**Background**

Glazing contractors and hire firms set large panes and sheets in façades and shopfronts. The panes are too heavy for a crew, and cranes cannot get indoors. They need a walk-behind, self-propelled vacuum lifter that one person can drive and steer while placing the pane. They run and repair the machines themselves, often on site.

**Goals**

- Carry 600 kg close in, and 300 kg with the pane's face 1.2 m ahead of the front wheels.
- Hold an upright 300 kg pane with its centre 3.0 m above the floor.
- Take panes from upright racks, or lying flat on trestles 800 mm high.
- Turn a pane through 360° in its own plane, even when gripped 90 mm off centre, and swing it 90° to either side.
- Nudge the pane sideways by 90 mm in all without driving.
- Travel at 3.5 km/h and start fully laden on a 5 % ramp.
- Work a 7-hour day at a mean draw of 330 W from an on-board 24 V supply.

**Constraints**

- Mass: at most 1,350 kg, for site hoists and floors.
- Unladen, it passes an opening 1,050 mm wide and 2,000 mm high. Parts of the pane holder may come off for this.
- It works outdoors, in rain and dust, on ground up to 3° out of level.
- If power fails, the pane stays held and can still be lowered.
- EN 13155 applies: on building sites, a pane must stay held with a factor of 2 after one vacuum circuit fails.
- Wearing parts must be replaceable with hand tools.
- Volume: 200 machines a year.
- The maker is a builder of handling machines with machining, sheet and plate work, welding, coating and assembly. Its suppliers offer castings, forgings, mouldings, gears, hydraulics and electronics.

---

**What the pane asks of the machine**

The pane weighs 5.9 kN and hangs ahead of everything. Three cases size the machine: 600 kg close in, 300 kg far out, and 600 kg swung aside, which twists the boom. The doorway and the mass limit work against all three.

**Counterweight or legs under the pane**

Front legs reaching under the pane would save ballast, but they would hit the sill or rack the pane must meet. I choose a counterweighted three-wheeler with a 1,520 mm wheelbase.

With the boom level and in, the cup faces stand 785 mm ahead of the front axle: 600 × 0.785 = 471 kg·m. Fully out it is 300 × 1.545 = 464 kg·m, but some 215 kg of inner boom and head then stand 760 mm further out, so this case sets the ballast. Twelve side plates of 24 kg and four rear plates of 17 kg make about 350 kg. Their moment about the axle is 286 × 1.30 + 67 × 1.66 = 483 kg·m, which balances the payload. The chassis and batteries balance the head and give the margin.

Sideways, three wheels are narrow. Folding outriggers put castors 785 mm out. About 1,250 mm ahead of the steering axis, near the laden centre of gravity, the half-width of support grows from 288 to 630 mm.

**Mast or boom**

A mast under a 2 m door needs at least two stages for 3 m, and a separate carriage for reach. One telescopic boom gives both. It pivots 1,257 mm up, lifts from −20° to 60° and extends 760 mm. At full lift the pane's centre is at 1,257 + 2,393 × sin 60° + 6 = 3,335 mm.

The inner boom is a 100 × 120 × 8 tube in S355. Extended with 300 kg it sees about 7.3 kN·m at the mouth, its own head included; over 99 cm³ that is 74 MPa. The outer tube is 130 × 150 × 6. A roller carries the inner boom at the mouth, and seven shimmed acetal pads guide it. The pads nearly fill the tube's flats, because a 600 kg pane swung aside twists the boom by 600 × 9.81 × 0.365 = 2.1 kN·m. An 8 mm diaphragm keeps the inner tube's front end square.

**Force for each motion**

*Lift.* The worst place is −20°, where the cylinder's lever is only 377 mm. The payload asks 12.1 kN·m and the boom and head about 3.7, so 42 kN. A 63 mm bore gives 49.9 kN at 160 bar.

*Telescope.* At 60° the payload and moving parts pull about 7 kN along the boom. The 50/30 cylinder gives 20 kN in its weaker direction; the rest is for pad friction.

*Tilt.* A cylinder acting on the knuckle directly would lose its lever within 180°. A rocker and two curved links keep it useful. An upright pane asks 600 × 9.81 × 0.515 = 3.0 kN·m; the cylinder gives 51.7 kN on a lever of about 100 mm. The lever falls to 25 mm fully folded, where the pane's own lever must also be short.

*Swing.* With the king pin level, pane and frame ask about 2.4 kN·m. The motor gives 0.95 N·m × 50 × 0.6 × 121 × 0.75 = 2.6 kN·m, and its driver limits this to the reducer's 2.5. Bronze bushes carry the head, so the reducer only turns it.

*Rotation.* 600 N·m turns a 600 kg pane gripped 102 mm off centre. A self-locking worm drives hardened gears of 20 and 84 teeth.

*Side shift.* The front axle slides 50 mm each way in the chassis. A slide at the head would add weight where it costs most ballast.

*Travel.* The rear wheel gives 280 / 0.155 = 1,806 N for 10 s. Starting 1,800 kg on 5 %, with 3.5 % rolling resistance, takes 1,501 N.

**Holding the glass**

Six 300 mm cups at 0.8 bar, with a friction of 0.5, hold 6 × 0.0679 m² × 80,000 Pa × 0.5 = 16.3 kN, or 2.8 times the payload. Two circuits feed three cups each, across the frame, each with its own pump, reservoir, gauge and alarm switch. They are live ahead of every key and stop button. The outer cup bars slide out of the rails for doorways.

**Making 200 a year**

That is too few for large castings or press tools. Chassis, boom and head are laser-cut plate and sawn tube, welded and powder coated. Bearing seats and pin bores are finished after welding, since heat moves them. The headed joint pins are 42CrMo4, turned and, except for the king pin, hardened and ground. The cups' shapes call for tooling, and 1,200 a year justify a gravity die for the A356 backs and a mould for the EPDM seals.

Bought parts include the cylinders, power pack, drive wheel, gear motors, pumps, batteries, controls and load limiter.

**Lines across moving joints**

Two vacuum tubes, two motor cables and two hoses run through clamps and a drag chain beside the boom. The vacuum tubes pass through the hollow rotation spindle. They would wind up in endless turning, so cam switches end the rotation at ±180°.

**Building and repairing it**

Axle, steering, outriggers and ballast go in before any boom weight. Then come the lift cylinder, batteries and boxes, the boom with its pads, the head, the cup frame, the hoses and the hood. Each ballast plate gets its lifting eye before it is hung, as the rings stand too close to be turned in the stack.

For repair, bushes press out, pads take new shims, cup seals stretch over their rims, and the boom's hoses end at unions. The hood comes off with four screws. With the boom's end welded shut, the four rear pads would need the inner boom drawn out with a hoist, so four screws hold its end plate to the cheeks. With the boom in, the head propped and this plate off, a bit ratchet turns a pad's two set screws back into the inner tube, and a length of M4 rod screwed into the pad's edge draws it out, one pad at a time.

**Check against the brief**

- 600 and 300 kg: lift force met. Stability depends on the limiter, which allows 420 kg half out. An estimated 170 kg stays on the rear wheel at its 110 % trip; to be tested with weights.
- Reach: met, 1,357 mm ahead of the front wheels.
- Height: met, 3,335 mm.
- Racks and trestles: met; for racks, a tilt of 20° to −60° keeps the pane upright at every lift, within the range of 35° to −145°; for trestles the boom stands at 2° and the tilt at −92°. With the boom in, the front wheels run under the pane, so the trestles must stand wider apart than the machine. Below −110° the head must be swung fully aside.
- 360° turn and off-centre grip: met, 102 mm.
- 90° swing: met for an upright pane, which on 3° of ground asks 2.4 × sin 3° = 0.13 kN·m of the 2.5, and bush friction. Not shown with the king pin level: before bush friction, there is only 5 % torque in hand for a centred pane and 2 % for one gripped 90 mm off centre, on assumed efficiencies. Friction and starting torque have to be worked out, and a stronger reducer and motor chosen if they exceed that.
- Sideways nudge: met, 100 mm at the axle and more at the pane, as the chassis pivots about the rear wheel. This also turns the pane by up to 3.8°, which the swing must take back.
- Speed: met, 4.0 km/h.
- Ramp start: met in drive force; grip is to be tested, once the rear wheel's laden load is worked out against the 1,501 N. Climbs longer than 10 s exceed the controller's peak rating.
- Working day: met on paper; 2,310 of 2,880 Wh leaves 20 %. Cold and aged batteries are to be tested, but at 80 % of capacity, the usual end of life, 2,304 Wh already fall just short: larger batteries or an earlier change must be settled first.
- Mass: met, about 1,200 kg.
- Doorway: met, 920 mm wide and 1,760 mm high with the boom level, rails upright, outer arms off and axle centred.
- Rain and dust: seals and gaskets are fitted; to be tested.
- 3° of ground: to be tested; the estimate is 10° with the outriggers out and castors down. At 3° the alarm sounds and travel only creeps, which leaves little room above the 2.9° of a 5 % ramp; sensor error and tyre squash have to be worked out against it before release. A folded outrigger cuts the permitted lift and load.
- Power loss: lowering is met by holding valves, brakes and a hand pump; how long the reservoirs hold the pane is to be tested.
- EN 13155: missed for heavy panes. At the 0.6 bar alarm point one circuit holds about 310 kg with a factor of 2. Heavier panes on building sites need a sling as a second hold. Before release the cups must grow to about twice their area, so that one circuit holds 600 kg with a factor of 2; off-centre grips and wet glass may ask for more. The swing drive and the ballast must then be worked out anew, and in doorways the 980 mm rails must lie level, as with them upright the larger cups would span about 1,040 mm. The model has none of these changes: it still shows the 300 mm cups with their swing drive and ballast.
- Hand-tool repair: met for cup seals, hoses and pads, the rear ones with the head propped. Pressed bushes need a puller.
- Volume: the processes suit 200 a year.

design.py (build123d, millimetres) builds the pieces and their assembly, and ends with product, the parts list, where each made piece names the folder of its shop programs. Its other words: bodies: what moves as one, the first standing still; joins: how the copies of a body hold; joints: a tree, each at 0 in the pose drawn; stops: copies that meet at the end of a range; loops: pins that close a linkage; couples: gears, screws, belts and cables; rolls: how it runs on the floor; cables: drawn only; order: each copy with the way it comes from, and how far; show: about six seconds of the product at work; along: threaded on before the wire is fixed; yearly: how many are made in a year; spec: the ratings, loads, sizes and flows of such a product; drives: what moves each axis; tools: tool points with their payload; unit: two parts of one bought reducer or screw. Part 1 of 6:

FILE: design.py
"""Walk-behind vacuum glass lifter, 600 kg: x to the right, y forward, z up, origin under the steering axis."""

import math
from functools import cache

from build123d import *


# ---------------------------------------------------------------- pose and ranges
LIFT, REACH, TILT, SWING, TURN, SHIFT = 50, 760, -50, 84, -49, -40
LIFT_RANGE, STROKE, TILT_RANGE, SWING_END, SHIFT_END, STEER_END, FOLD = (-20, 60), 760, (-145, 35), 90, 50, 90, 60
LIFT_STROKE = 635  # 13 longer than the range asks, so that the limiter stops the boom before the piston meets its gland

# ---------------------------------------------------------------- stock, fits, threads
SKIN, SHEET, DECK, THIN, PLATE, THICK = 2, 3, 5, 8, 12, 20  # thicknesses of sheet and plate
RUN, PRESS, CLOSE_IN, SLIP, END_PLAY, LEAD_IN = 0.06, 0.06, 0.04, 0.02, 0.5, 1
PITCH = {3: 0.5, 4: 0.7, 5: 0.8, 6: 1, 8: 1.25, 10: 1.5, 12: 1.75, 14: 1.5, 16: 2, 24: 3}
SUNK_HEAD, CLEAR = 2.24, {3: 3.2, 4: 4.5, 5: 5.5, 6: 6.6, 8: 9, 10: 11, 12: 13.5, 16: 17.5}
PIN_S, PIN_M, PIN_L, PIN_HEAD, PIN_RIM, PIN_THREAD = 25, 30, 40, 4, 10, (10, 22)
PIN_SPARE, PIN_FLAT, KEEPER, SHIM = 1.5, 0.5, (10, 24), 1  # a pin is longer than its fork, and shim rings take up the fork's scatter
SEAL_W, SEAL_ROOM = 8, 9  # DIN 3760 shaft seals
SEAT_S, SEAT_L, SEAT_AXLE, SEAT_KING, BUSH_FLANGE, NIPPLE = 32, 48, 60, 60, 2.5, 6
TRIM, TRIM_GRIP, WELD_NUT = 2, 5, {5: (9, 4), 6: (10, 5), 10: (17, 8)}  # edge trim of the cable ways, and DIN 929 nuts behind thin sheet
EDGE_BREAK = 0.3  # brushed onto the cut edges that a hand meets
KEY_8, KEY_12 = (8, 7, 4), (12, 8, 5)  # DIN 6885: width, height, depth in the shaft

# ---------------------------------------------------------------- chassis
WHEELBASE, WHEEL_D, WHEEL_W, TRACK, DRIVE_D, DRIVE_W = 1520, 375, 110, 700, 310, 100
PIVOT, LIFT_FOOT = (157, 1257), (750, 250)
COLUMN_IN, COLUMN_BACK, COLUMN_HEAD, COLUMN_KNEE, PIVOT_BOSS = 50, 140, 60, (345, 1060), 70
COLUMN_OUT = COLUMN_IN + PLATE
SPINE_OUT, SPINE_BACK, SPINE_TOP = COLUMN_OUT + PLATE, 245, 300
BODY_HALF, BODY_BACK, BODY_FRONT, FLOOR, SILL = 300, 530, 1273, 133, (40, 100, 4)
SILL_TOP, SILL_MID = FLOOR + SILL[1], FLOOR + SILL[1] / 2
WALL_FOOT, WALL_LEAN, WALL_WAYS, WALL_WAY = (538, SILL_TOP), 10, ((150, 375), (-150, 375)), (124, 74, 17)
PANEL_OUT, NOSE_HALF, NOSE_END, NOSE_FLOOR = 296, 236, 1590, 140
STEP = BODY_FRONT + PLATE
CROWN, HOOD_R, HOOD_BACK, HOOD_LIP, HOOD_SLOT, HOOD_SCREWS = (500, 714), 1778, 458, 35, (45, 790), (497, 1255)
SHOULDER, PIVOT_HALF, HOOD_STOP_X = PANEL_OUT - NOSE_HALF, COLUMN_OUT - SHIM, 180
HOOD_PLAY, HOOD_PAD = 2, (20, 3)  # room on each side for weld scatter and paint, and the foam washers that fill it under the screws
HOOD_HALF, LIP_IN = NOSE_HALF + HOOD_PLAY, PANEL_OUT + HOOD_PLAY
SCOOP_HALF, SCOOP_ANGLE, SCOOP_RUN = 100, 15, 10  # the hollow in the hood starts so many degrees ahead of the crown, and runs out so many further on
NECK_HALF, NECK_BACK, NECK_FRONT, NECK_LOW, NECK_TOP = 115, -100, 440, 365, 545
BALLAST_LOW, BALLAST_SIDE, BALLAST_REAR, BALLAST_BARS, BALLAST_BAR = 314, 6, 4, ((81, 446), (268, 446)), 30
BALLAST_HALF, BALLAST_EYE, REAR_BOLTS = NECK_HALF + BALLAST_SIDE * THICK, 210, ((-60, 446), (60, 446))
HANGER_D, HANGERS = 20, ((-60, 505), (60, 505))  # the rear plates hang on two pins, and the screws only keep them there
TRAY_Y, PACK_BOLTS = 1170, ((0, -41), (0, 41))
POST_COVER = (30, 16)
BATTERY, BATTERY_AT, BATTERY_GAP, BATTERY_PAD, STRAP_FOOT, STRAP_W, CHOCK = (175, 410, 230), (172.5, 820), 4, 6, 32, 30, (40, 20)
SHELF_Z, SHELF_Y, LEDGE, SHELF_BOLTS = 400, (590, 1050), 30, (275, (630, 1010))
PUMP_AT, PUMP_FEET, TANK_AT, TANK_FEET, CHARGER_AT, CHARGER_FEET = (105, 900), 85, (210, 820), 185, (0, 930), 105
SHELF_TOP, FUSES_AT, FUSES_FEET, FUSES_HIGH, LIMITER = SHELF_Z + DECK, (110, 700), 70, 40, (80, 44)
MASTER_AT, MASTER_BODY, MASTER_FLANGE, MASTER_BOLTS, MASTER_STUDS = (-256, 365), (50, 45), 68, 27, 13  # master switch in the rear wall

# ---------------------------------------------------------------- axle and outriggers
AXLE_D, AXLE_BOSS, AXLE_SHOULDER, HUB_BEARING, HUB_LENGTH = 50, (80, 50), 300, (35, 72, 17), 89  # bearing 6207
AXLE_PLAY, AXLE_BUSH = 0.12, 30  # room for the axle to bend in its bushes
HUB_D, HUB_SPACER, HUB_FLANGE, HUB_BOLTS, RIM_DISC = 86, (46, 36), (128, 46, 58), (106, 5), (184, 6)
GUIDE_AT, SHIFTER_AT, SHIFT_ARM_X, SHIFT_HUB, SHIFTER_BOLTS = (-120, 0), (-55, 75), 30, (76, 70), 22
LEG_AT, LEG, LEG_LENGTH, LEG_ROOT, LEG_LOCK, LOCK_D, CASTOR_AT = (345, 1100), (60, 60, 5), 495, 28, 45, 12, 440
CASTOR_D, CASTOR_TRAIL, CASTOR_HIGH, BUFFER_Y = 100, 32, 121, 760
CASTOR_PAD = SILL_MID - LEG[1] / 2 - PLATE
CASTOR_STEM, JAM_NUT, CASTOR_DOWN = (16, 60), 8, 20  # the castors are screwed down to the floor, or into a dip, and locked
CASTOR_UP = CASTOR_PAD - JAM_NUT - CASTOR_HIGH
LEG_SLEEVE, LEG_SWITCH, SILL_WAY, SILL_WAY_Y = 36, LEG_LOCK, 10, 1195

# ---------------------------------------------------------------- steering and tiller
STEER_BEARING, STEER_TUBE, STEER_TOP, STEER_FLANGE, STEER_BOLTS = (50, 80, 20), 100, 572, (184, 335, 347), 128  # bearing 32010
STEER_NUT, STEER_SHOULDER, STEER_END_D, STEER_FILLET = (50, 1.5, 70, 14), 592, 40, 1  # nut: thread, pitch, diameter, width
PEG_R, PEG_D, CAP_TOP, CRANK_HUB, CRANK_BACK, CRANK_TOP = 70, 18, 598, (70, 661), -143, 724
TILLER_PIVOT, TILLER_LEAN, TILLER_PIN, STEM, STEM_HALF, STEM_DEEP = (-90, 778), 20, 20, 480, 32, (52, 36)
TILLER_SWITCH, TILLER_CAM = (30, -36), (52, 235, 280)  # cam: radius, first and last angle
GAS_FOOT, GAS_TOP, HEAD_BOLTS = (-30, -24), (-10, 230), ((-20, -18), (20, -18), (-20, 18), (20, 18))

# ---------------------------------------------------------------- side boxes
BOX_Y, BOX_Z, BOX_DEEP, BOX_LIP = (150, 400), (648, 1056), 176, 24
FLOOR_WAY_AT, FLOOR_WAY, EARTH_AT, HANDSET_AT, HANDSET_MAGNET = (88, 0), (110, 130, 12), (190, 740), (-150, 890), (43, 6)
GASKET, GASKET_GAP = (22, 3), 2
UNION, UNION_NUT, UNIONS_AT, PIPE_ZS = (14, 27, 52), 6, [(x, y) for y in (360, 190) for x in (-98, -136)], (945, 905)  # union: thread, length inside and outside the box
BOX_BOLTS = [(y, z) for y in (180, 330) for z in (690, 1014)]
COVER_SCREWS, GAUGE_X, GAUGE_YS, GAUGE_BLOCK, POST_YS, POST_HIGH = 100, 200, (214, 312), (45, 190), (250, 290), 68
FILTERS_AT = ((-205, 182), (-205, 240))
DISPLAY_AT, DISPLAY_CUT, PANEL_HOLE = (185, 995), (46, 70), 22.5
STOP_AT, BUTTONS_AT, KEYS_AT = (115, 922), ((115, 843), (115, 778)), ((185, 917), (185, 834), (185, 770))
GLANDS_AT, TOP_GLANDS_AT, INLET_AT = ((115, 710), (185, 705)), ((95, 226), (95, 280), (140, 185)), (-205, 700)
CONTROLLER_AT, CONTACTOR_AT, DRIVERS_AT, BOARD_AT = (346, 885), (345, 745), ((226, 972), (280, 972)), (245, 800)
CONTROLLER = (80, 54)  # width and height of the traction controller
RADIO_GLAND, LEAD_SPREAD, BRANCH_AT, BRANCH_FEET, CELL_AT, CELL_FEET = 32, 3.5, (255, 697), 45, (245, 895), 38
MOTOR_GLAND, MOTOR_CABLE, TRACTION_FUSE_AT, TRACTION_FUSE_FEET, TRACTION_FUSE_HIGH = 25, 14, (346, 984), 30, 30
CONTROLLER_FEET, CONTACTOR_FEET, DRIVER_FEET, BANK_AT, BANK_FEET = 68, 38, 48, (275, 850), (35, 140)
BOARD, BOARD_HOLES, STANDOFF = (150, 90, 1.6), (70, 40), 10
PLUGS = {"radio": (-47, 35), "panel": (-14, 35), "switch 1": (8, 35), "switch 2": (21, 35), "release 1": (40, 35), "release 2": (55, 35), "limiter": (66, 9), "cell": (64, -16),
         "valves": (-53, -35), "contactor": (-36, -35), "main": (-26, -35), "supply": (-10, -35), "live": (7, -35), "pump 1": (18, -35), "pump 2": (26, -35),
         "driver 1": (38, -35), "driver 2": (55, -35)}

# ---------------------------------------------------------------- boom: (along, up) from its pivot, retracted
OUTER, OUTER_SPAN, INNER, INNER_SPAN, BOOM_MID, MOUTH_CUT = (130, 150, 6), (-120, 1210), (100, 120, 8), (-40, 1330), 154, 25
OUTER_HALF, INNER_HALF, BOOM_TOP = OUTER[0] / 2, INNER[0] / 2, BOOM_MID + OUTER[1] / 2
LIFT_EYE, REACH_FOOT, REACH_EYE, ROLLER_AT, ROLLER_D = (480, -60), (145, 3), (1223, 3), (1211, 62), 64
COLLAR_SPAN, COLLAR_LOW = (1160, 1245), 125
DIAPHRAGM_BACK, BOOM_DRAIN = 12, (10, 14)  # the diaphragm lies so far inside the inner tube's front end; a drain's diameter and height
PAD, PAD_SHIM, PAD_PEG, PAD_PEGS, TAIL_PADS, MOUTH_PADS = (66, 80, 8), 0.8, 10, ((0, -18), (0, 18)), 2, (1174, 1126)  # shims are chosen to suit each pair of tubes
NOSE, ROCKER_AT, TILT_FOOT, ARM_TOP, ARM_BACK = (1633, 12), (1433, 85), (835, 316), 343, 776
ROCKER, ROCKER_HUB, LINK, LINK_BOW, LINK_W, CRANK, CRANK_ANGLE, FORK_IN = 244, 48, 326, 58, 50, 116, 82, 13
LINK_IN = FORK_IN + PLATE + BUSH_FLANGE + END_PLAY
CHAIN_X, CHAIN, CHAIN_PITCH, CHAIN_LINKS, CHAIN_KINK, CHAIN_FLOOR, CHAIN_FIXED = -125, (100, 50), 65, 16, 45, 186, 1072
TRAY_SPAN, TRAY_WALL, TRAY_BOLTS, TRAY_BOLT_UP = (215, 1205), 44, (280, 690, 1000), 209
LINES = {-37: 8, -27: 8, -14: MOTOR_CABLE, 2: MOTOR_CABLE, 17: 12, 31: 12}  # lane in the drag chain and diameter: two vacuum tubes, two motor cables, two hoses
CLAMP, CLAMP_BORES, TRAY_CLAMPS, FOOT_CLAMP, HEAD_CLAMP, NOSE_CLAMP = (30, 37), 26, (235, 580, 900), 1185, 881, (1350, 225)
RECEIVER_AT, RECEIVER, RECEIVER_FEET, RECEIVER_BARS, RECEIVER_LATCHES = 70, (245, 340, 75), (100, 140), (5, 210), 85
BOOM_SENSOR, BOOM_SENSOR_FLANGE, BOOM_SENSOR_BOLTS, ANCHOR_W, END_BOLTS_UP = (56, 62), (80, 4), 34, 20, (100, 165)  # in the tail of the boom

# ---------------------------------------------------------------- head: along the swing arm from the king pin
SWING_AT, JAW_IN, JAW_HALF, KNUCKLE_FRONT = 150, 65, 48, 100
INCLINOMETER_AT, INCLINOMETER_FEET, INCLINOMETER = (64, 0), 32, (36, 16)  # on the right side of the knuckle
KING, KING_HEX, KING_PINS, KING_PIN_D = 50, (65, 74, 32), (-30, 0, 30), 16  # hexagon: across flats, across its turned corners, length
KING_HEX_PLAY = 0.12  # room in the reducer's socket for its scatter and the zinc
REDUCER, REDUCER_RATIO, REDUCER_BOLTS, SWING_SHAFT, SWING_BOLTS, SWING_BOX_HIGH = (190, 80), 121, (168, 12), 25, 30, 64
SLEEVE, ARM_HALF, HOUSING, TURN_BEARING, CROSS_PIN = 72, 46, (100, 89, 186), (50, 80, 20), 12  # bearing 32010
DRUM_D, DRUM_SEAM, DRUM_SPAN = 400, 0.1, (162, 229)
SPINDLE_FLANGE, SPINDLE_BORE, SPINDLE_PILOT, SPINDLE_COLLAR, SPINDLE_BOLTS = (130, 190, 204), 24, 60, 60, (100, 6)
MODULE, WHEEL_TEETH, PINION_TEETH, GEAR_W, BACKLASH, PINION_BORE = 3, 84, 20, 28, 0.15, 25
PINION_DOWN, PINION_HUB, TURN_BOLTS, TURN_BOX, TURN_PILOT = MODULE * (WHEEL_TEETH + PINION_TEETH) / 2, (48, 26), (45, 30), 85, 68
FRAME_AT, BAR, RAIL_AT, RAIL_HALF, CROSS_AT, BAR_HALF, INSERT, INSERT_FROM = 265, (50, 50, 4), 190, 490, 215, 440, (40, 40, 4), 250
RAIL_LOCK, RAIL_BOLT, RAIL_CLAMP, WING_SCREW = 290, 12, 465, 30
CUP_GRID, CUP_D, CUP_DROP, CUP_PORT, BAR_HOLES = (700, 310), 300, 100, (78, 0), (0, 250)
CUP_BACK, CUP_FLOOR, CUP_EAR, EAR_FACE, CUP_RIBS, CUP_SQUEEZE, LIP_PROUD = (262, 10), 17, 12, 15, 24, 1, 6
FORK_PLAY, SEAL_LIP, CUP_SLEEVE, SLEEVE_PLAY = 0.3, 2.5, (20, 14, BAR[0]), 0.25
LID_SCREWS = [(x, z) for x in (-CROSS_AT, CROSS_AT) for z in (-140, 0, 140)]
HOSE_WAYS, HOSE_WAY, DIVIDER_AT, DIVIDER_FEET = [(x, z) for x in (-172, 172) for z in (-145, 145)], 28, 115, 45
PANE = (2800, 1500, 5)


# ---------------------------------------------------------------- plane geometry
def polar(length, angle, start=(0, 0)):
    return start[0] + length * math.cos(math.radians(angle)), start[1] + length * math.sin(math.radians(angle))


def heading(a, b):
    return math.degrees(math.atan2(b[1] - a[1], b[0] - a[0]))


def turned(point, angle, origin=(0, 0)):
    return polar(math.hypot(*point), heading((0, 0), point) + angle, origin)


def corners(x, y):
    return [(i * x, j * y) for i in (-1, 1) for j in (-1, 1)]


def crank_pin(tilt):
    return polar(CRANK, CRANK_ANGLE + tilt, NOSE)


def rocker_pin(tilt):
    """Where the four-bar of rocker, link and crank puts the tilt cylinder's eye."""
    span = math.dist(ROCKER_AT, crank_pin(tilt))
    opening = math.degrees(math.acos((ROCKER**2 + span**2 - LINK**2) / (2 * ROCKER * span)))
    return polar(ROCKER, heading(ROCKER_AT, crank_pin(tilt)) + opening, ROCKER_AT)


def lift_length(lift):
    return math.dist(LIFT_FOOT, turned(LIFT_EYE, lift, PIVOT))


def tilt_length(tilt):
    return math.dist(TILT_FOOT, rocker_pin(tilt))


def gas_length(fold):
    return math.dist(GAS_FOOT, turned(GAS_TOP, TILLER_LEAN + fold))


def wall_y(z, through=0):
    """The leaning rear wall's back face (or its front face) at a height."""
    return WALL_FOOT[0] - (z - WALL_FOOT[1]) * math.tan(math.radians(WALL_LEAN)) + through / math.cos(math.radians(WALL_LEAN))


def arc_z(y, centre, radius):
    return centre[1] + math.sqrt(radius**2 - (y - centre[0]) ** 2)


HOOD_CENTRE = (CROWN[0], CROWN[1] - HOOD_R)
HOOD_ANGLES = [math.degrees(math.asin((y - CROWN[0]) / HOOD_R)) for y in (HOOD_BACK, STEP, NOSE_END)]
SHOULDER_ANGLE = (HOOD_ANGLES[0] + HOOD_ANGLES[1]) / 2
LIP_CENTRE = polar(-SHOULDER, 90 - SHOULDER_ANGLE, HOOD_CENTRE)
HOOD_SCREWS_AT = [(y, arc_z(y, LIP_CENTRE, HOOD_R - HOOD_LIP / 2)) for y in HOOD_SCREWS]

# Cylinders: bore, barrel, rod, barrel length, closed length, stroke, pin, widths of the two eyes
LIFT_RAM = (63, 73, 35, 750, lift_length(LIFT_RANGE[0]), LIFT_STROKE, PIN_M, 2 * COLUMN_OUT - 2, OUTER[0] - 2)
REACH_RAM = (50, 60, 30, 945, REACH_EYE[0] - REACH_FOOT[0], STROKE, PIN_S, OUTER[0] - 2, INNER[0] - 2)
TILT_RAM = (70, 80, 28, 418, tilt_length(TILT_RANGE[1]), tilt_length(TILT_RANGE[0]) - tilt_length(TILT_RANGE[1]), PIN_S, INNER[0] - 2, 2 * FORK_IN - 2)
GAS_SPRING = (15, 18, 8, 130, gas_length(FOLD), gas_length(0) - gas_length(FOLD), 8, 2 * (STEM_HALF - END_PLAY - THIN) - 1, 2 * STEM_HALF - 1)


# ---------------------------------------------------------------- sketches and features that many pieces share
def outline(*points):
    """A polygon; a third number rounds that corner."""
    face = Face(Wire.make_polygon([p[:2] for p in points]))
    for x, y, radius in (p for p in points if len(p) == 3):
        face = face.fillet_2d(radius, [face.vertices().sort_by_distance((x, y, 0))[0]])
    return face if face.normal_at().Z > 0 else -face


def rectangle(x0, x1, y0, y1, radius=0):
    return outline(*[(x, y, radius) if radius else (x, y) for x, y in ((x0, y0), (x1, y0), (x1, y1), (x0, y1))])


def window(size, at=(0, 0), grow=0):
    w, h, radius = size
    return Pos(*at) * rectangle(-w / 2 - grow, w / 2 + grow, -h / 2 - grow, h / 2 + grow, radius + grow)


def disc(diameter, at=(0, 0)):
    return Pos(*at) * Face(Wire.make_circle(diameter / 2))


def under_arc(centre, radius, *points):
    """A polygon closed by an arc, from its last point back to its first."""
    middle = (points[0][0] + points[-1][0]) / 2
    top = Edge.make_three_point_arc(points[-1], (middle, arc_z(middle, centre, radius)), points[0])
    face = Face(Wire([*Wire.make_polygon(points, close=False).edges(), top]))
    return face if face.normal_at().Z > 0 else -face


def band(centre, radius, width, start, end):
    """A piece of a ring, outward from radius, between two angles."""
    arcs = [Edge.make_three_point_arc(*[polar(r, a, centre) for a in (start, (start + end) / 2, end)]) for r in (radius, radius + width)]
    face = Face(Wire([*arcs, Edge.make_line(arcs[0] @ 0, arcs[1] @ 0), Edge.make_line(arcs[0] @ 1, arcs[1] @ 1)]))
    return face if face.normal_at().Z > 0 else -face


def folded(thickness, radius, *points):
    """The section of bent sheet that lies to the left of a line of right-angled bends."""
    ways = [Vector(b[0] - a[0], b[1] - a[1]).normalized() for a, b in zip(points, points[1:])]
    lefts = [Vector(-w.Y, w.X) * thickness for w in ways]
    near, far = [points[0]], [tuple(Vector(points[0]) + lefts[0])[:2]]
    for k, point in enumerate(points[1:-1]):
        inward = ways[k].cross(ways[k + 1]).Z > 0
        near.append((*point, radius + thickness * inward))
        far.append((*tuple(Vector(point) + lefts[k] + lefts[k + 1])[:2], radius + thickness * (not inward)))
    return outline(*near, points[-1], tuple(Vector(points[-1]) + lefts[-1])[:2], *far[::-1])


def box_section(size):
    w, h, wall = size
    return Face(rectangle(-w / 2, w / 2, -h / 2, h / 2, 2 * wall).outer_wire(), [rectangle(wall - w / 2, w / 2 - wall, wall - h / 2, h / 2 - wall, wall).outer_wire()])


def lathe_section(*points):
    """Half a section from (diameter, z); a third number chamfers that corner."""
    flat, cut = [Vector(p[0] / 2, p[1]) for p in points], []
    for k, point in enumerate(points):
        cut += [flat[k] + (flat[j % len(flat)] - flat[k]).normalized() * point[2] for j in (k - 1, k + 1)] if len(point) == 3 else [flat[k]]
    return Plane.XZ * Face(Wire.make_polygon(cut))


def holes(diameter, *places, depth=None):
    with Locations(*places):
        Hole(diameter / 2, depth)


def break_edges(part, thickness, size):
    """Along the outline and the windows of a flat or bent plate, on both of its faces; a size of 0 leaves it as the laser cuts it."""
    if size:
        broad = [face for face in part.faces() if 2 * face.area > thickness * sum(edge.length for edge in face.edges())]
        edges = [edge for face in broad for edge in face.edges()]
        chamfer([edge for edge in edges if edges.count(edge) == 1 and not edge.is_closed], size)


def break_ends(part):
    """Inside and outside, at both sawn ends of a tube along z."""
    first, *_, last = part.faces().sort_by(Axis.Z)
    fillet([*first.edges(), *last.edges()], EDGE_BREAK)


def blind_thread(size, length, *places):
    """A tapped hole, drilled three pitches deeper, down from each place."""
    core, depth = round(size - PITCH[size], 1), length + 3 * PITCH[size]
    tool = Solid.revolve(lathe_section((0, 0), (size, 0), (size, -length), (core, -length), (core, -depth), (0, -depth - 0.3 * core)), 360, Axis.Z)
    with Locations(*places):
        add(tool, mode=Mode.SUBTRACT)


def block(x0, x1, y0, y1, z0, z1, radius=0, mode=Mode.ADD):
    extrude(Pos(0, 0, z0) * rectangle(x0, x1, y0, y1, radius), z1 - z0, dir=(0, 0, 1), mode=mode)


def rod(diameter, start, end, mode=Mode.ADD):
    way = Vector(end) - Vector(start)
    extrude(Plane(start, z_dir=way) * disc(diameter), way.length, mode=mode)


def hexagon(flats, z=0):
    return Pos(0, 0, z) * outline(*[polar(flats / math.sqrt(3), 60 * k) for k in range(6)])


def key_slot(key, shaft, start, end):
    """A round-ended keyway in the +x side of a shaft."""
    width, _, depth = key
    extrude(Plane.YZ.offset(shaft / 2 - depth) * key_outline(width, start, end), depth + 1, mode=Mode.SUBTRACT)


def key_outline(width, start, end):
    r = width / 2
    ends = [Edge.make_three_point_arc((-r * s, z + r * s), (0, z), (r * s, z + r * s)) for z, s in ((start, 1), (end, -1))]
    return Face(Wire([ends[0], Edge.make_line(ends[0] @ 1, ends[1] @ 0), ends[1], Edge.make_line(ends[1] @ 1, ends[0] @ 0)]))


def keyway_reach(key, shaft):
    return shaft / 2 + key[1] - key[2] + 0.3


def keyway(key, shaft, start, end):
    block(0, keyway_reach(key, shaft), -key[0] / 2, key[0] / 2, start, end, mode=Mode.SUBTRACT)


def gear_outline(teeth):
    """Involute teeth of 20 degrees, one on +x."""
    pitch, pressure = MODULE * teeth / 2, math.radians(20)
    base, root, tip = pitch * math.cos(pressure), pitch - 1.25 * MODULE, pitch + MODULE
    involute = lambda r: math.tan(a := math.acos(base / max(r, base))) - a
    half = lambda r: math.degrees((math.pi * MODULE / 2 - BACKLASH) / (2 * pitch) + involute(pitch) - involute(r))
    low = max(base, root)
    radii, edges = [low + (tip - low) * f for f in (0, 0.15, 0.4, 0.7, 1)], []
    for k in range(teeth):
        a, b = 360 * k / teeth, 360 * (k + 1) / teeth
        edges += [Edge.make_spline([Vector(polar(r, a + side * half(r))) for r in radii]) for side in (-1, 1)]
        edges += [Edge.make_line(polar(root, a + side * half(root)), polar(low, a + side * half(low))) for side in (-1, 1) if low > root]
        edges.append(Edge.make_three_point_arc(polar(tip, a - half(tip)), polar(tip, a), polar(tip, a + half(tip))))
        edges.append(Edge.make_three_point_arc(polar(root, a + half(root)), polar(root, (a + b) / 2), polar(root, b - half(root))))
    face = Face(Wire(edges))
    return face if face.normal_at().Z > 0 else -face


def bolt_circle(diameter, count, start=0):
    return [polar(diameter / 2, start + 360 * k / count) for k in range(count)]


# ---------------------------------------------------------------- places
def side(x):
    """A plate drawn as seen from the right, its thickness from x to the right."""
    return Plane((x, 0, 0), x_dir=(0, 1, 0), z_dir=(1, 0, 0)).location


def pair(inside, thickness):
    return [side(inside), side(-inside - thickness)]


def rear(y):
    """A plate drawn as seen from behind, its thickness from y backward."""
    return Plane((0, y, 0), x_dir=(1, 0, 0), z_dir=(0, -1, 0)).location


def ahead(y):
    """Its z forward from y, its x to the right."""
    return Plane((0, y, 0), x_dir=(1, 0, 0), z_dir=(0, 1, 0)).location


def outward(x, at=(0, 0), sign=1):
    """Its z to the right (or left) from x."""
    return Plane((x, *at), x_dir=(0, 1, 0), z_dir=(sign, 0, 0)).location


def both(x, at=(0, 0), sign=1):
    return [outward(x, at, sign), outward(-x, at, -sign)]


def aimed(a, b):
    """At a, its z toward b, its x to the right."""
    return Pos(0, *a) * Rot(heading(a, b) - 90, 0, 0)


FLIP, ONE = Rot(180, 0, 0), Location()
AXLE = Pos(SHIFT, WHEELBASE, WHEEL_D / 2)
TILLER = Pos(0, *TILLER_PIVOT) * Rot(TILLER_LEAN, 0, 0)
GAS = Pos(0, *TILLER_PIVOT) * aimed(GAS_FOOT, turned(GAS_TOP, TILLER_LEAN))
LEGS = [Pos(*LEG_AT, SILL_MID), Pos(-LEG_AT[0], LEG_AT[1], SILL_MID) * Rot(0, 0, 180)]
CASTORS = [Pos(s * (LEG_AT[0] + CASTOR_AT), LEG_AT[1], CASTOR_HIGH) for s in (1, -1)]
WALL = Pos(0, *WALL_FOOT) * Rot(WALL_LEAN, 0, 0)
BOOM = Pos(0, *PIVOT) * Rot(LIFT, 0, 0)
SLIDE = BOOM * Pos(0, REACH, 0)
KNUCKLE = SLIDE * Pos(0, *NOSE) * Rot(TILT, 0, 0)
ARM = KNUCKLE * Pos(0, SWING_AT, 0) * Rot(0, 0, SWING)
FRAME = ARM * Rot(0, TURN, 0)
PINION = ARM * ahead(0) * Pos(0, PINION_DOWN, 0) * Rot(0, 0, 270 + 180 / PINION_TEETH - (TURN - 90) * WHEEL_TEETH / PINION_TEETH)
LIFTER = aimed(LIFT_FOOT, turned(LIFT_EYE, LIFT, PIVOT))
REACHER = BOOM * aimed(REACH_FOOT, REACH_EYE)
TILTER = SLIDE * aimed(TILT_FOOT, rocker_pin(TILT))
ROCK = SLIDE * Pos(0, *ROCKER_AT) * Rot(heading(ROCKER_AT, rocker_pin(TILT)), 0, 0)
LINKS = SLIDE * Pos(0, *rocker_pin(TILT)) * Rot(heading(rocker_pin(TILT), crank_pin(TILT)), 0, 0)
CUPS = [FRAME * Pos(x * CUP_GRID[0], 0, z * CUP_GRID[1]) * rear(FRAME_AT + CUP_DROP) * Rot(0, 0, 180 * (2 * x + z > 0)) for x in (-1, 0, 1) for z in (1, -1)]


# ---------------------------------------------------------------- pins, bushes, bosses
def pin(diameter, length, flat=True):
    """A headed pin; its cap and screw keep it in the outer plates, and a keeper beside the flat of its head keeps it from turning."""
    with BuildPart() as part:
        head = diameter + PIN_RIM - 2
        revolve(lathe_section((0, -PIN_HEAD), (head, -PIN_HEAD, LEAD_IN), (head, 0), (diameter - RUN, 0), (diameter - RUN, length, LEAD_IN), (0, length)))
        blind_thread(*PIN_THREAD, (0, 0, length))
        if flat:
            block(diameter / 2 + PIN_FLAT, head, -head, head, -PIN_HEAD, 0, mode=Mode.SUBTRACT)
    return part.part


def make_pin_keeper():
    with BuildPart() as part:
        extrude(rectangle(0, KEEPER[0], -KEEPER[1] / 2, KEEPER[1] / 2, 2), DECK)
    return part.part


def cap(diameter, screw=PIN_THREAD[0], thickness=SHEET):
    with BuildPart() as part:
        extrude(disc(diameter), thickness)
        holes(CLEAR[screw], (0, 0))
    return part.part


def bush(bore, seat, length):
    """A flanged bronze bush; z = 0 is the face of its seat. Its bore closes to size as it is pressed in."""
    bore += CLOSE_IN
    with BuildPart() as part:
        revolve(lathe_section((bore, BUSH_FLANGE, 0.5), (seat + 10, BUSH_FLANGE), (seat + 10, 0), (seat + PRESS, 0), (seat + PRESS, -length, 0.5), (bore, -length, 0.5)))
    return part.part


def boss(outside, bore, length):
    with BuildPart() as part:
        revolve(lathe_section((bore, 0, LEAD_IN), (outside, 0, LEAD_IN), (outside, length, LEAD_IN), (bore, length, LEAD_IN)))
    return part.part


def greased_hub(outside, bore, length, nipple):
    """For two bushes; a nipple fills the room between them"""
    with BuildPart() as part:
        add(boss(outside, bore, length))
        holes(NIPPLE, Pos(0, 0, length / 2) * Rot(0, 0, nipple) * outward(outside / 2), depth=outside / 2)
    return part.part


def bearing_tube(outside, bearing, length, seals):
    """Seats for two taper roller bearings, back to back, and room for a seal at either end."""
    (_, outer, width), seat = bearing, bearing[1] - SLIP
    low, high = width + seals[0], length - width - seals[1]
    with BuildPart() as part:
        revolve(lathe_section((seat, 0, LEAD_IN), (outside, 0, LEAD_IN), (outside, length, LEAD_IN), (seat, length, LEAD_IN), (seat, high), (outer - 10, high), (outer - 10, low), (seat, low)))
    return part.part


CHEEK_GRIP, NOSE_GRIP, LINK_GRIP = OUTER[0] + 2 * PLATE, INNER[0] + 2 * PLATE, 2 * (LINK_IN + PLATE)
ROLLER_GRIP, LEG_GRIP, TILLER_GRIP = OUTER[0] + 2 * THIN, LEG[1] + 2 + 2 * PLATE, 2 * (STEM_HALF + SHEET)
NOSE_HUB, ROLLER_HALF = [half - BUSH_FLANGE - SHIM - END_PLAY for half in (INNER_HALF, OUTER_HALF)]
WELD_GAP, PIVOT_NIPPLE, KNUCKLE_NIPPLE, ROCKER_NIPPLE = 0.4, 180, 225, 180


# Pins run in flanged bronze bushes, greased or self-lubricating, or in the bushed eyes of the cylinders; those of the tiller and the outriggers, moved by hand, in greased steel.
def make_pivot_pin():
    return pin(PIN_L, CHEEK_GRIP + PIN_SPARE)


def make_nose_pin():
    return pin(PIN_L, NOSE_GRIP + PIN_SPARE)


def make_lift_eye_pin():
    return pin(PIN_M, CHEEK_GRIP + PIN_SPARE)


def make_lift_foot_pin():
    return pin(PIN_M, 2 * SPINE_OUT + PIN_SPARE)


def make_cheek_pin():
    return pin(PIN_S, CHEEK_GRIP + PIN_SPARE)


def make_roller_pin():
    return pin(PIN_S, ROLLER_GRIP + PIN_SPARE)


def make_inner_boom_pin():
    return pin(PIN_S, NOSE_GRIP + PIN_SPARE)


def make_link_pin():
    return pin(PIN_S, LINK_GRIP)


def make_outrigger_pin():
    return pin(PIN_S, LEG_GRIP, flat=False)


def make_tiller_pin():
    return pin(TILLER_PIN, TILLER_GRIP, flat=False)


def make_small_pin_cap():
    return cap(PIN_S + PIN_RIM)


def make_large_pin_cap():
    return cap(PIN_L + PIN_RIM - 2)


def make_clamp_washer():
    return cap(46, 12, THIN)


def make_small_bush():
    return bush(PIN_S, SEAT_S, PLATE)


def make_large_bush():
    return bush(PIN_L, SEAT_L, THICK)


def make_king_bush():
    return bush(KING, SEAT_KING, THICK)


def make_axle_bush():
    return bush(AXLE_D, SEAT_AXLE, AXLE_BUSH)


# ---------------------------------------------------------------- chassis
def make_column_side(edge_break=EDGE_BREAK):
    y, z = PIVOT
    with BuildPart() as part:
        extrude(outline((260, 150), (wall_y(SPINE_TOP), 150), (wall_y(SPINE_TOP), SPINE_TOP), (wall_y(CROWN[1]), CROWN[1]), COLUMN_KNEE, (285, 1170), (y + COLUMN_HEAD, 1235),
                        (y + COLUMN_HEAD, z + COLUMN_HEAD, COLUMN_HEAD - 1), (y - COLUMN_HEAD, z + COLUMN_HEAD, COLUMN_HEAD - 1), (y - COLUMN_HEAD, 1200), (COLUMN_BACK, 1100),
                        (COLUMN_BACK, NECK_LOW - 15), (260, SPINE_TOP - 10)), PLATE)
        holes(PIVOT_BOSS + WELD_GAP, PIVOT)
        holes(BALLAST_BAR + 2, BALLAST_BARS[1])
        holes(8, *BOX_BOLTS)
        break_edges(part, PLATE, edge_break)
    return part.part


def make_column_back():
    with BuildPart() as part:
        extrude(rectangle(-COLUMN_IN, COLUMN_IN, NECK_LOW, 1095), THIN)
    return part.part


def make_column_front():
    with BuildPart() as part:
        extrude(rectangle(-COLUMN_IN, COLUMN_IN, 5, 355), THIN)
    return part.part


def make_pivot_boss():
    return greased_hub(PIVOT_BOSS, SEAT_L, 2 * PIVOT_HALF, PIVOT_NIPPLE)


def make_spine(edge_break=EDGE_BREAK):
    with BuildPart() as part:
        extrude(outline((SPINE_BACK, FLOOR, 70), (BODY_FRONT, FLOOR), (BODY_FRONT, SILL_TOP), (1060, SILL_TOP), (900, SPINE_TOP), (SPINE_BACK, SPINE_TOP, 10)), PLATE)
        holes(PIN_M, LIFT_FOOT)
        break_edges(part, PLATE, edge_break)
    return part.part


def neck_plate():
    half = NECK_HALF - THIN
    face = outline((-half, NECK_BACK + THICK), (half, NECK_BACK + THICK), (half, NECK_FRONT), (COLUMN_OUT, NECK_FRONT), (COLUMN_OUT, COLUMN_BACK),
                   (-COLUMN_OUT, COLUMN_BACK), (-COLUMN_OUT, NECK_FRONT), (-half, NECK_FRONT))
    return Face(face.outer_wire(), [disc(STEER_TUBE + WELD_GAP).outer_wire()])


def make_neck_deck(edge_break=EDGE_BREAK):
    with BuildPart() as part:
        extrude(neck_plate(), THIN, dir=(0, 0, 1))
        break_edges(part, THIN, edge_break)
    return part.part


def make_neck_floor():
    # The ends of its slot stop the steering peg
    sweep_angle = STEER_END - math.degrees(0.5 / PEG_R)
    with BuildPart() as part:
        extrude(neck_plate(), THIN, dir=(0, 0, 1))
        extrude(band((0, 0), PEG_R - PEG_D / 2 - 0.5, PEG_D + 1, 90 - sweep_angle, 90 + sweep_angle), THIN, mode=Mode.SUBTRACT)
        holes(PEG_D + 1, polar(PEG_R, 90 - sweep_angle), polar(PEG_R, 90 + sweep_angle))
    return part.part


def make_neck_side(edge_break=EDGE_BREAK):
    with BuildPart() as part:
        extrude(rectangle(NECK_BACK, NECK_FRONT, NECK_LOW, NECK_TOP, 3), THIN)
        holes(BALLAST_BAR + 0.5, *BALLAST_BARS)
        break_edges(part, THIN, edge_break)
    return part.part


def make_neck_back():
    with BuildPart() as part:
        extrude(rectangle(THIN - NECK_HALF, NECK_HALF - THIN, NECK_LOW, NECK_TOP), THICK)
        holes(12, *REAR_BOLTS)
        holes(HANGER_D, *HANGERS)
    return part.part


def make_steering_tube():
    return bearing_tube(STEER_TUBE, STEER_BEARING, STEER_TOP - NECK_LOW, (SEAL_ROOM, 0))


def mitred_sill(length):
    """Along z from the middle of its 45 degree mitre; its +x face is the long one."""
    with BuildPart() as part:
        extrude(Pos(0, 0, -SILL[0]) * box_section(SILL), length + SILL[0], dir=(0, 0, 1))
        split(bisect_by=Plane((0, 0, 0), z_dir=(1, 0, 1)))
    return part.part


SILL_CORNER = (BODY_HALF - SILL[0] / 2, BODY_BACK + SILL[0] / 2)


def make_side_sill():
    with BuildPart() as part:
        add(mitred_sill(BODY_FRONT - SILL_CORNER[1]))
        holes(4, Plane((SILL[0] / 2, 0, BUFFER_Y - SILL_CORNER[1]), z_dir=(1, 0, 0)).location, depth=SILL[2] + 1)
        holes(SILL_WAY, Pos(0, 0, SILL_WAY_Y - SILL_CORNER[1]) * outward(0))
    return part.part


def make_rear_sill():
    return mitred_sill(SILL_CORNER[0] - SPINE_OUT)


STRAP_SCREWS = [(s * BATTERY_AT[0], BATTERY_AT[1] + e * (BATTERY[1] / 2 + BATTERY_GAP + STRAP_FOOT - 8)) for s in (1, -1) for e in (-1, 1)]


def make_floor(edge_break=EDGE_BREAK):
    with BuildPart() as part:
        extrude(rectangle(12 - BODY_HALF, BODY_HALF - 12, BODY_BACK + 12, BODY_FRONT, 5), SHEET)
        holes(24, (0, 620), *[(x, TRAY_Y + y) for x, y in PACK_BOLTS])  # drains, and the way to the power pack's screws
        if edge_break:
            chamfer(part.edges().filter_by(Plane.XY), edge_break)
    return part.part


MASTER_SCREWS = [(MASTER_AT[0] + x, MASTER_AT[1] + y) for x, y in corners(MASTER_BOLTS, MASTER_BOLTS)]


def make_rear_wall(edge_break=EDGE_BREAK):
    half, high = LIP_IN + SKIN, (CROWN[1] + SKIN - SILL_TOP) / math.cos(math.radians(WALL_LEAN))
    notch = SPINE_TOP - SILL_TOP + 2
    with BuildPart() as part:
        extrude(outline((-half, 0), (-SPINE_OUT, 0), (-SPINE_OUT, notch), (SPINE_OUT, notch), (SPINE_OUT, 0), (half, 0), (half, high - SHOULDER, 5),
                        (half - SHOULDER, high, 5), (SHOULDER - half, high, 5), (-half, high - SHOULDER, 5)), SHEET)
        extrude([window(WALL_WAY, at) for at in WALL_WAYS], SHEET, mode=Mode.SUBTRACT)  # ways for cables and hoses
        holes(MASTER_BODY[0] + 2, MASTER_AT)
        holes(4, *MASTER_SCREWS)
        break_edges(part, SHEET, edge_break)
    return part.part


def make_slot_cover():
    with BuildPart() as part:
        extrude(outline((2 - HOOD_SLOT[0], 0), (HOOD_SLOT[0] - 2, 0), (HOOD_SLOT[0] - 2, 140, 5), (2 - HOOD_SLOT[0], 140, 5)), SHEET)
    return part.part


def make_side_panel(edge_break=EDGE_BREAK):
    radius = HOOD_R - 3
    top = arc_z(wall_y(650, SHEET), LIP_CENTRE, radius)
    with BuildPart() as part:
        extrude(under_arc(LIP_CENTRE, radius, (wall_y(top, SHEET), top), (wall_y(SILL_TOP, SHEET), SILL_TOP), (BODY_FRONT, SILL_TOP), (BODY_FRONT, arc_z(BODY_FRONT, LIP_CENTRE, radius))), SHEET)
        holes(CLEAR[6], *HOOD_SCREWS_AT)
        break_edges(part, SHEET, edge_break)
    return part.part


def make_bulkhead(edge_break=EDGE_BREAK):
    top, low = arc_z(STEP, HOOD_CENTRE, HOOD_R) - 2, arc_z(STEP, LIP_CENTRE, HOOD_R) - 2
    right = [(BODY_HALF, FLOOR - SHEET), (BODY_HALF, SILL_TOP), (PANEL_OUT - 0.5, SILL_TOP + 5), (PANEL_OUT - 0.5, low), (NOSE_HALF, top)]
    with BuildPart() as part:
        extrude(outline(*right, *[(-x, z) for x, z in right[::-1]]), PLATE)
        extrude(rectangle(-190, 190, 290, 470, 40), PLATE, mode=Mode.SUBTRACT)
        break_edges(part, PLATE, edge_break)
    return part.part


def from_axle(at):
    return WHEELBASE + at[0], WHEEL_D / 2 + at[1]


def nose_side(edge_break, *bolts):
    end, radius = NOSE_END - SHEET - 2, HOOD_R - 1
    with BuildPart() as part:
        extrude(under_arc(HOOD_CENTRE, radius, (STEP, arc_z(STEP, HOOD_CENTRE, radius)), (STEP, 154), (1440, NOSE_FLOOR - 12), (end, NOSE_FLOOR - 12), (end, arc_z(end, HOOD_CENTRE, radius))), PLATE)
        holes(AXLE_BOSS[0] + WELD_GAP, from_axle((0, 0)))
        holes(PIN_S, from_axle(GUIDE_AT))
        if bolts:
            holes(CLEAR[8], *bolts)
        break_edges(part, PLATE, edge_break)
    return part.part


SHIFTER_SCREWS = [from_axle((SHIFTER_AT[0] + y, SHIFTER_AT[1] + z)) for y, z in corners(SHIFTER_BOLTS, SHIFTER_BOLTS)]


def make_right_nose_side(edge_break=EDGE_BREAK):
    return nose_side(edge_break)


def make_left_nose_side(edge_break=EDGE_BREAK):
    return nose_side(edge_break, *SHIFTER_SCREWS)


def make_nose_front(edge_break=EDGE_BREAK):
    with BuildPart() as part:
        extrude(rectangle(-NOSE_HALF + 1, NOSE_HALF - 1, NOSE_FLOOR - 12, arc_z(NOSE_END, HOOD_CENTRE, HOOD_R) - 1, 3), SHEET)
        break_edges(part, SHEET, edge_break)
    return part.part


def make_axle_boss():
    return boss(AXLE_BOSS[0], SEAT_AXLE, AXLE_BOSS[1])


def make_pack_tray():
    with BuildPart() as part:
        extrude(rectangle(-285, 285, -90, 90, 10), THIN)
        holes(CLEAR[10], *PACK_BOLTS)
    return part.part


def make_shelf_ledge():
    length = SHELF_Y[1] - SHELF_Y[0]
    with BuildPart() as part:
        extrude(Pos(0, 0, -length / 2) * outline((0, 0), (LEDGE, 0), (LEDGE, DECK), (DECK, DECK), (DECK, LEDGE), (0, LEDGE)), length)
        holes(5, *[rear(0) * Pos(PANEL_OUT - SHEET - SHELF_BOLTS[0], y - sum(SHELF_Y) / 2) for y in SHELF_BOLTS[1]])
    return part.part


SHELF_SCREWS = [(s * SHELF_BOLTS[0], y) for s in (1, -1) for y in SHELF_BOLTS[1]]
UNITS = ((PUMP_AT, PUMP_FEET, (1, -1)), (TANK_AT, TANK_FEET, (1, -1)), (CHARGER_AT, CHARGER_FEET, (1,)), (FUSES_AT, FUSES_FEET, (1, -1)))
UNIT_SCREWS = [(s * at[0], at[1] + e * feet) for at, feet, signs in UNITS for s in signs for e in (-1, 1)]


def make_shelf():
    half, slot = PANEL_OUT - SHEET - 4, HOOD_SLOT[0] + 10
    with BuildPart() as part:
        extrude(outline((-half, SHELF_Y[0], 5), (-slot, SHELF_Y[0], 5), (-slot, HOOD_SLOT[1], 20), (slot, HOOD_SLOT[1], 20), (slot, SHELF_Y[0], 5), (half, SHELF_Y[0], 5),
                        (half, SHELF_Y[1], 5), (-half, SHELF_Y[1], 5)), DECK)
        holes(CLEAR[5] + 1, *SHELF_SCREWS)
        holes(5, *UNIT_SCREWS)
    return part.part


def make_battery_chock():
    # At a battery's end; foam presses the battery against the sill, and in a knock the horn stops it
    inside, horn, end = SPINE_OUT - BATTERY_AT[0], -BATTERY[0] / 2 - 1, BATTERY[1] / 2 + BATTERY_GAP
    with BuildPart() as part:
        extrude(outline((inside, end - CHOCK[1]), (horn, end - CHOCK[1], 3), (horn, end), (STRAP_W, end, 3), (STRAP_W, end + CHOCK[0], 3), (inside, end + CHOCK[0])), THIN)
        holes(6, (0, STRAP_SCREWS[1][1] - BATTERY_AT[1]))
    return part.part


STRAP_HIGH = BATTERY[2] + BATTERY_GAP - THIN


def make_battery_strap():
    half, high = BATTERY[1] / 2 + BATTERY_GAP, STRAP_HIGH
    with BuildPart() as part:
        section = folded(SHEET, SHEET, (-half - STRAP_FOOT - 2, 0), (-half, 0), (-half, high), (half, high), (half, 0), (half + STRAP_FOOT + 2, 0))
        extrude(Plane.YZ * section, STRAP_W / 2, both=True)
        holes(CLEAR[6] + 1, *[(0, y - BATTERY_AT[1]) for _, y in STRAP_SCREWS[:2]])
    return part.part


# ---------------------------------------------------------------- hood
def make_hood_top(edge_break=EDGE_BREAK):
    with BuildPart() as part:
        extrude(Plane.YZ * band((0, -HOOD_R), HOOD_R, SKIN, 90 - HOOD_ANGLES[2], 90 - HOOD_ANGLES[0]), HOOD_HALF, both=True)
        block(-HOOD_SLOT[0], HOOD_SLOT[0], -100, HOOD_SLOT[1] - CROWN[0], -60, 10, 12, Mode.SUBTRACT)
        extrude(Plane.YZ * band((0, -HOOD_R), HOOD_R - SKIN, 3 * SKIN, 90 - SCOOP_ANGLE - SCOOP_RUN, 90 - SCOOP_ANGLE), SCOOP_HALF, both=True, mode=Mode.SUBTRACT)
        break_edges(part, SKIN, edge_break)
    return part.part


SCOOP_LONG, SCOOP_LOW = polar(HOOD_R + SKIN, 90 - SCOOP_RUN, (-WELD_GAP, -HOOD_R - SKIN))


def make_scoop_floor(edge_break=EDGE_BREAK):
    """From the underside of the hood at the hollow's rear end; the floor is flat, and drains over the nose."""
    with BuildPart() as part:
        extrude(Plane.YZ * folded(SKIN, SKIN, (-SKIN, -0.1), (-SKIN, SCOOP_LOW), (SCOOP_LONG, SCOOP_LOW)), SCOOP_HALF, both=True)
        break_edges(part, SKIN, edge_break)
    return part.part

def make_scoop_side(edge_break=EDGE_BREAK):
    back, low, centre = -SKIN - 4, SCOOP_LOW - 6, (0, -HOOD_R)
    with BuildPart() as part:
        extrude(under_arc(centre, HOOD_R, (back, arc_z(back, centre, HOOD_R)), (back, low), (SCOOP_LONG, low), (SCOOP_LONG, arc_z(SCOOP_LONG, centre, HOOD_R))), SKIN)
        break_edges(part, SKIN, edge_break)
    return part.part


def make_right_shoulder(edge_break=EDGE_BREAK):
    """Rolled about an axis that falls outward at 45 degrees: x down its slope, y along the hood, z out of it."""
    half_angle = math.radians(HOOD_ANGLES[1] - SHOULDER_ANGLE)
    chord, sag = HOOD_R * math.sin(half_angle), HOOD_R * (1 - math.cos(half_angle)) / math.sqrt(2)
    radius, width, gap = (chord**2 + sag**2) / (2 * sag), SHOULDER * math.sqrt(2), 0.2
    edge = lambda x, y: (x + radius - math.sqrt(radius**2 - y**2), y)
    upper, lower = [edge(gap, y) for y in (-chord, 0, chord)], [edge(width - gap, y) for y in (25 - chord, 0, chord + 12)]
    plan = Face(Wire([Edge.make_three_point_arc(*upper), Edge.make_three_point_arc(*lower), Edge.make_line(upper[0], lower[0]), Edge.make_line(upper[2], lower[2])]))
    with BuildPart() as form:
        extrude(Plane.YZ * band((0, -radius), radius - SKIN, SKIN, 75, 105), 2 * width, both=True)
        extrude(plan, 2 * sag, both=True, mode=Mode.INTERSECT)
    with BuildPart() as part:
        thicken(max(form.faces().sort_by(SortBy.AREA)[-2:], key=lambda face: face.center().Z), SKIN)
        break_edges(part, SKIN, edge_break)
    return part.part


def make_left_shoulder(edge_break=EDGE_BREAK):
    with BuildPart() as part:
        add(make_right_shoulder(edge_break))
        mirror(about=Plane.YZ, mode=Mode.REPLACE)
    return part.part


def make_hood_lip(edge_break=EDGE_BREAK):
    with BuildPart() as part:
        extrude(band(LIP_CENTRE, HOOD_R - HOOD_LIP, HOOD_LIP, 55, 95), SKIN)
        extrude(outline((wall_y(300, SHEET + 2), 300), (STEP + 0.5, 300), (STEP + 0.5, 800), (wall_y(800, SHEET + 2), 800)), SKIN, mode=Mode.INTERSECT)
        holes(CLEAR[6] + 1, *HOOD_SCREWS_AT)
        break_edges(part, SKIN, edge_break)
    return part.part


def make_hood_step():
    top, low = arc_z(STEP + SKIN, HOOD_CENTRE, HOOD_R), arc_z(STEP, LIP_CENTRE, HOOD_R)
    with BuildPart() as part:
        extrude(outline((HOOD_HALF + SKIN, top - 2), (HOOD_HALF + SKIN, low - 40), (LIP_IN + SKIN, low - 40, 3), (LIP_IN + SKIN, low - 1)), SKIN)
    return part.part


def make_hood_stop():
    # Drops in behind the bulkhead, so that the hood stays in place with its screws out
    back, front = BODY_FRONT - 31, BODY_FRONT - 1
    low = arc_z(front, HOOD_CENTRE, HOOD_R) - 35
    with BuildPart() as part:
        extrude(under_arc(HOOD_CENTRE, HOOD_R, (back, arc_z(back, HOOD_CENTRE, HOOD_R)), (back, low), (front - 8, low), (front, low + 14), (front, low + 35)), SHEET)
    return part.part


def make_hood_skirt(edge_break=EDGE_BREAK):
    with BuildPart() as part:
        extrude(band(HOOD_CENTRE, HOOD_R - HOOD_LIP, HOOD_LIP, 90 - HOOD_ANGLES[2], 70), SKIN)
        extrude(outline((STEP, 420), (1305, 420), (1305, 346, 5), (1355, 346, 5), (1355, 470), (STEP, 510)), SKIN)
        extrude(rectangle(STEP + 0.5, NOSE_END + 10, 0, 800), SKIN, mode=Mode.INTERSECT)
        break_edges(part, SKIN, edge_break)
    return part.part


# ---------------------------------------------------------------- ballast
def make_side_ballast(edge_break=EDGE_BREAK):
    with BuildPart() as part:
        extrude(outline((NECK_BACK + 2, BALLAST_LOW, 5), (215, BALLAST_LOW, 10), (236, 262, 10), (wall_y(256) - 8, 256, 5), (wall_y(NECK_TOP) - 8, NECK_TOP, 5), (NECK_BACK + 2, NECK_TOP, 5)), THICK)
        holes(BALLAST_BAR + 1, *BALLAST_BARS)
        blind_thread(8, 16, ahead(NECK_TOP) * Pos(BALLAST_EYE, -THICK / 2))
        break_edges(part, THICK, edge_break)
    return part.part


def make_rear_ballast(edge_break=EDGE_BREAK):
    with BuildPart() as part:
        extrude(rectangle(-BALLAST_HALF, BALLAST_HALF, BALLAST_LOW, NECK_TOP, 5), THICK)
        with Locations(*[(*at, THICK) for at in REAR_BOLTS]):
            CounterSinkHole(CLEAR[12] / 2, SUNK_HEAD * 12 / 2, counter_sink_angle=90)
        holes(HANGER_D + 1, *HANGERS)
        blind_thread(8, 16, ahead(NECK_TOP) * Pos(0, -THICK / 2))
        break_edges(part, THICK, edge_break)
    return part.part


def tapped_bar(diameter, length, size):
    with BuildPart() as part:
        revolve(lathe_section((0, -length / 2), (diameter, -length / 2, LEAD_IN), (diameter, length / 2, LEAD_IN), (0, length / 2)))
        blind_thread(size, 2.5 * size, (0, 0, length / 2), FLIP * Pos(0, 0, length / 2))
    return part.part


def make_ballast_bar():
    return tapped_bar(BALLAST_BAR, 2 * BALLAST_HALF - 4, 12)


# ---------------------------------------------------------------- front axle between the wheels
AXLE_SEAT_END = AXLE_SHOULDER + HUB_LENGTH
AXLE_THREAD = (24, PITCH[24], AXLE_SEAT_END + 30)


def make_axle():
    seat, (size, _, end) = HUB_BEARING[0] - SLIP, AXLE_THREAD
    half = [(AXLE_D - AXLE_PLAY, AXLE_SHOULDER, LEAD_IN), (seat, AXLE_SHOULDER), (seat, AXLE_SEAT_END - 4, LEAD_IN), (size, AXLE_SEAT_END - 4), (size, end, 1.5), (0, end)]
    with BuildPart() as part:
        revolve(lathe_section(*half, *[(p[0], -p[1], *p[2:]) for p in half[::-1]]))
        holes(CROSS_PIN, ahead(0) * Pos(0, -SHIFT_ARM_X - 22))
    return part.part


def make_guide_bar():
    return tapped_bar(PIN_S - RUN, 2 * NOSE_HALF, PIN_THREAD[0])


def make_shift_arm():
    with BuildPart() as part:
        extrude(outline((52, -52, 45), (52, 40, 40), (SHIFTER_AT[0], SHIFTER_AT[1] + 40, 25), (GUIDE_AT[0] - 32, 25, 25), (GUIDE_AT[0] - 32, -32, 28), (-40, -52)), PLATE)
        holes(SHIFT_HUB[0] + WELD_GAP, (0, 0))
        holes(SEAT_S, GUIDE_AT)
        holes(CLEAR[16], SHIFTER_AT)
    return part.part


def make_shift_hub():
    with BuildPart() as part:
        add(boss(SHIFT_HUB[0], AXLE_D, SHIFT_HUB[1]))
        holes(CROSS_PIN, ahead(0) * Pos(0, -SHIFT_HUB[1] / 2 - 22))
    return part.part


def make_wheel_hub():
    (flange, low, high), seat, width = HUB_FLANGE, HUB_BEARING[1] - SLIP, HUB_BEARING[2]
    with BuildPart() as part:
        revolve(lathe_section((seat, 0, LEAD_IN), (HUB_D, 0, LEAD_IN), (HUB_D, low), (flange, low, LEAD_IN), (flange, high, LEAD_IN), (HUB_D, high), (HUB_D, HUB_LENGTH, LEAD_IN),
                              (seat, HUB_LENGTH, LEAD_IN), (seat, HUB_LENGTH - width), (HUB_BEARING[1] - 10, HUB_LENGTH - width), (HUB_BEARING[1] - 10, width), (seat, width)))
        holes(10, *bolt_circle(*HUB_BOLTS))
    return part.part


def make_hub_spacer():
    return boss(*HUB_SPACER, HUB_LENGTH - 2 * HUB_BEARING[2])


# ---------------------------------------------------------------- outriggers
def make_outrigger_lug():
    inside = BODY_HALF - LEG_AT[0]
    with BuildPart() as part:
        extrude(outline((inside, -LEG_LOCK - 17), (25, -LEG_LOCK - 17, 15), (LEG_LOCK + 17, -25, 15), (LEG_LOCK + 17, 42, 4), (inside, 42)), PLATE)
        holes(PIN_S, (0, 0))
        holes(LOCK_D + 0.5, (LEG_LOCK, 0), (0, -LEG_LOCK))
    return part.part


def make_outrigger_stop():
    with BuildPart() as part:
        extrude(rectangle(LEG[0] / 2 + 2, LEG_LOCK + 13, -LEG[1] / 2 - 1, LEG[1] / 2 + 1), THIN)
        holes(8, (LEG_SWITCH, 0))
    return part.part


def make_outrigger_tube():
    with BuildPart() as part:
        extrude(Pos(0, 0, -LEG_ROOT) * box_section(LEG), LEG_LENGTH + LEG_ROOT, dir=(0, 0, 1))
        break_ends(part)
        holes(LEG_SLEEVE, rear(0))
        holes(LOCK_D + 0.5, rear(0) * Pos(0, LEG_LOCK))
        holes(CLEAR[16], rear(-LEG[1] / 2) * Pos(0, CASTOR_AT), depth=LEG[2] + 1)
    return part.part


def make_outrigger_sleeve():
    """Welded in its chamfers, and dressed flush."""
    with BuildPart() as part:
        revolve(lathe_section((PIN_S, 0, LEAD_IN), (LEG_SLEEVE - WELD_GAP, 0, 3), (LEG_SLEEVE - WELD_GAP, LEG[1], 3), (PIN_S, LEG[1], LEAD_IN)))
    return part.part


def make_outrigger_cap():
    with BuildPart() as part:
        extrude(rectangle(1 - LEG[0] / 2, LEG[0] / 2 - 1, 1 - LEG[1] / 2, LEG[1] / 2 - 1, 2 * LEG[2] - 1), SHEET)
    return part.part


def make_castor_pad():
    with BuildPart() as part:
        extrude(rectangle(-45, 45, -LEG[0] / 2, LEG[0] / 2, 8), PLATE)
        holes(16, (0, 0))
    return part.part


def make_lock_pin():
    # Two balls under the lower lug keep it in until its button is pressed; they are drawn pressed in
    with BuildPart() as part:
        revolve(lathe_section((0, 22), (10, 22, 1), (10, 18), (24, 18, 3), (24, 0, 1), (LOCK_D, 0), (LOCK_D, -LEG_GRIP - 12, 2), (0, -LEG_GRIP - 12)))
        with Locations(*[(0, s * (LOCK_D / 2 - 1.8), -LEG_GRIP - 4) for s in (1, -1)]):
            Sphere(2)
    return part.part


# ---------------------------------------------------------------- steering and tiller
STEER_KEY, STEER_SPIGOT, STEER_COLLAR, STEER_THREAD, STEER_CAP = (CAP_TOP + 6, CRANK_HUB[1] - 12), 54, 60, (12, 30), (114, 38)  # spindle and key
STEER_SCREWS = bolt_circle(STEER_BOLTS, 4, 45)
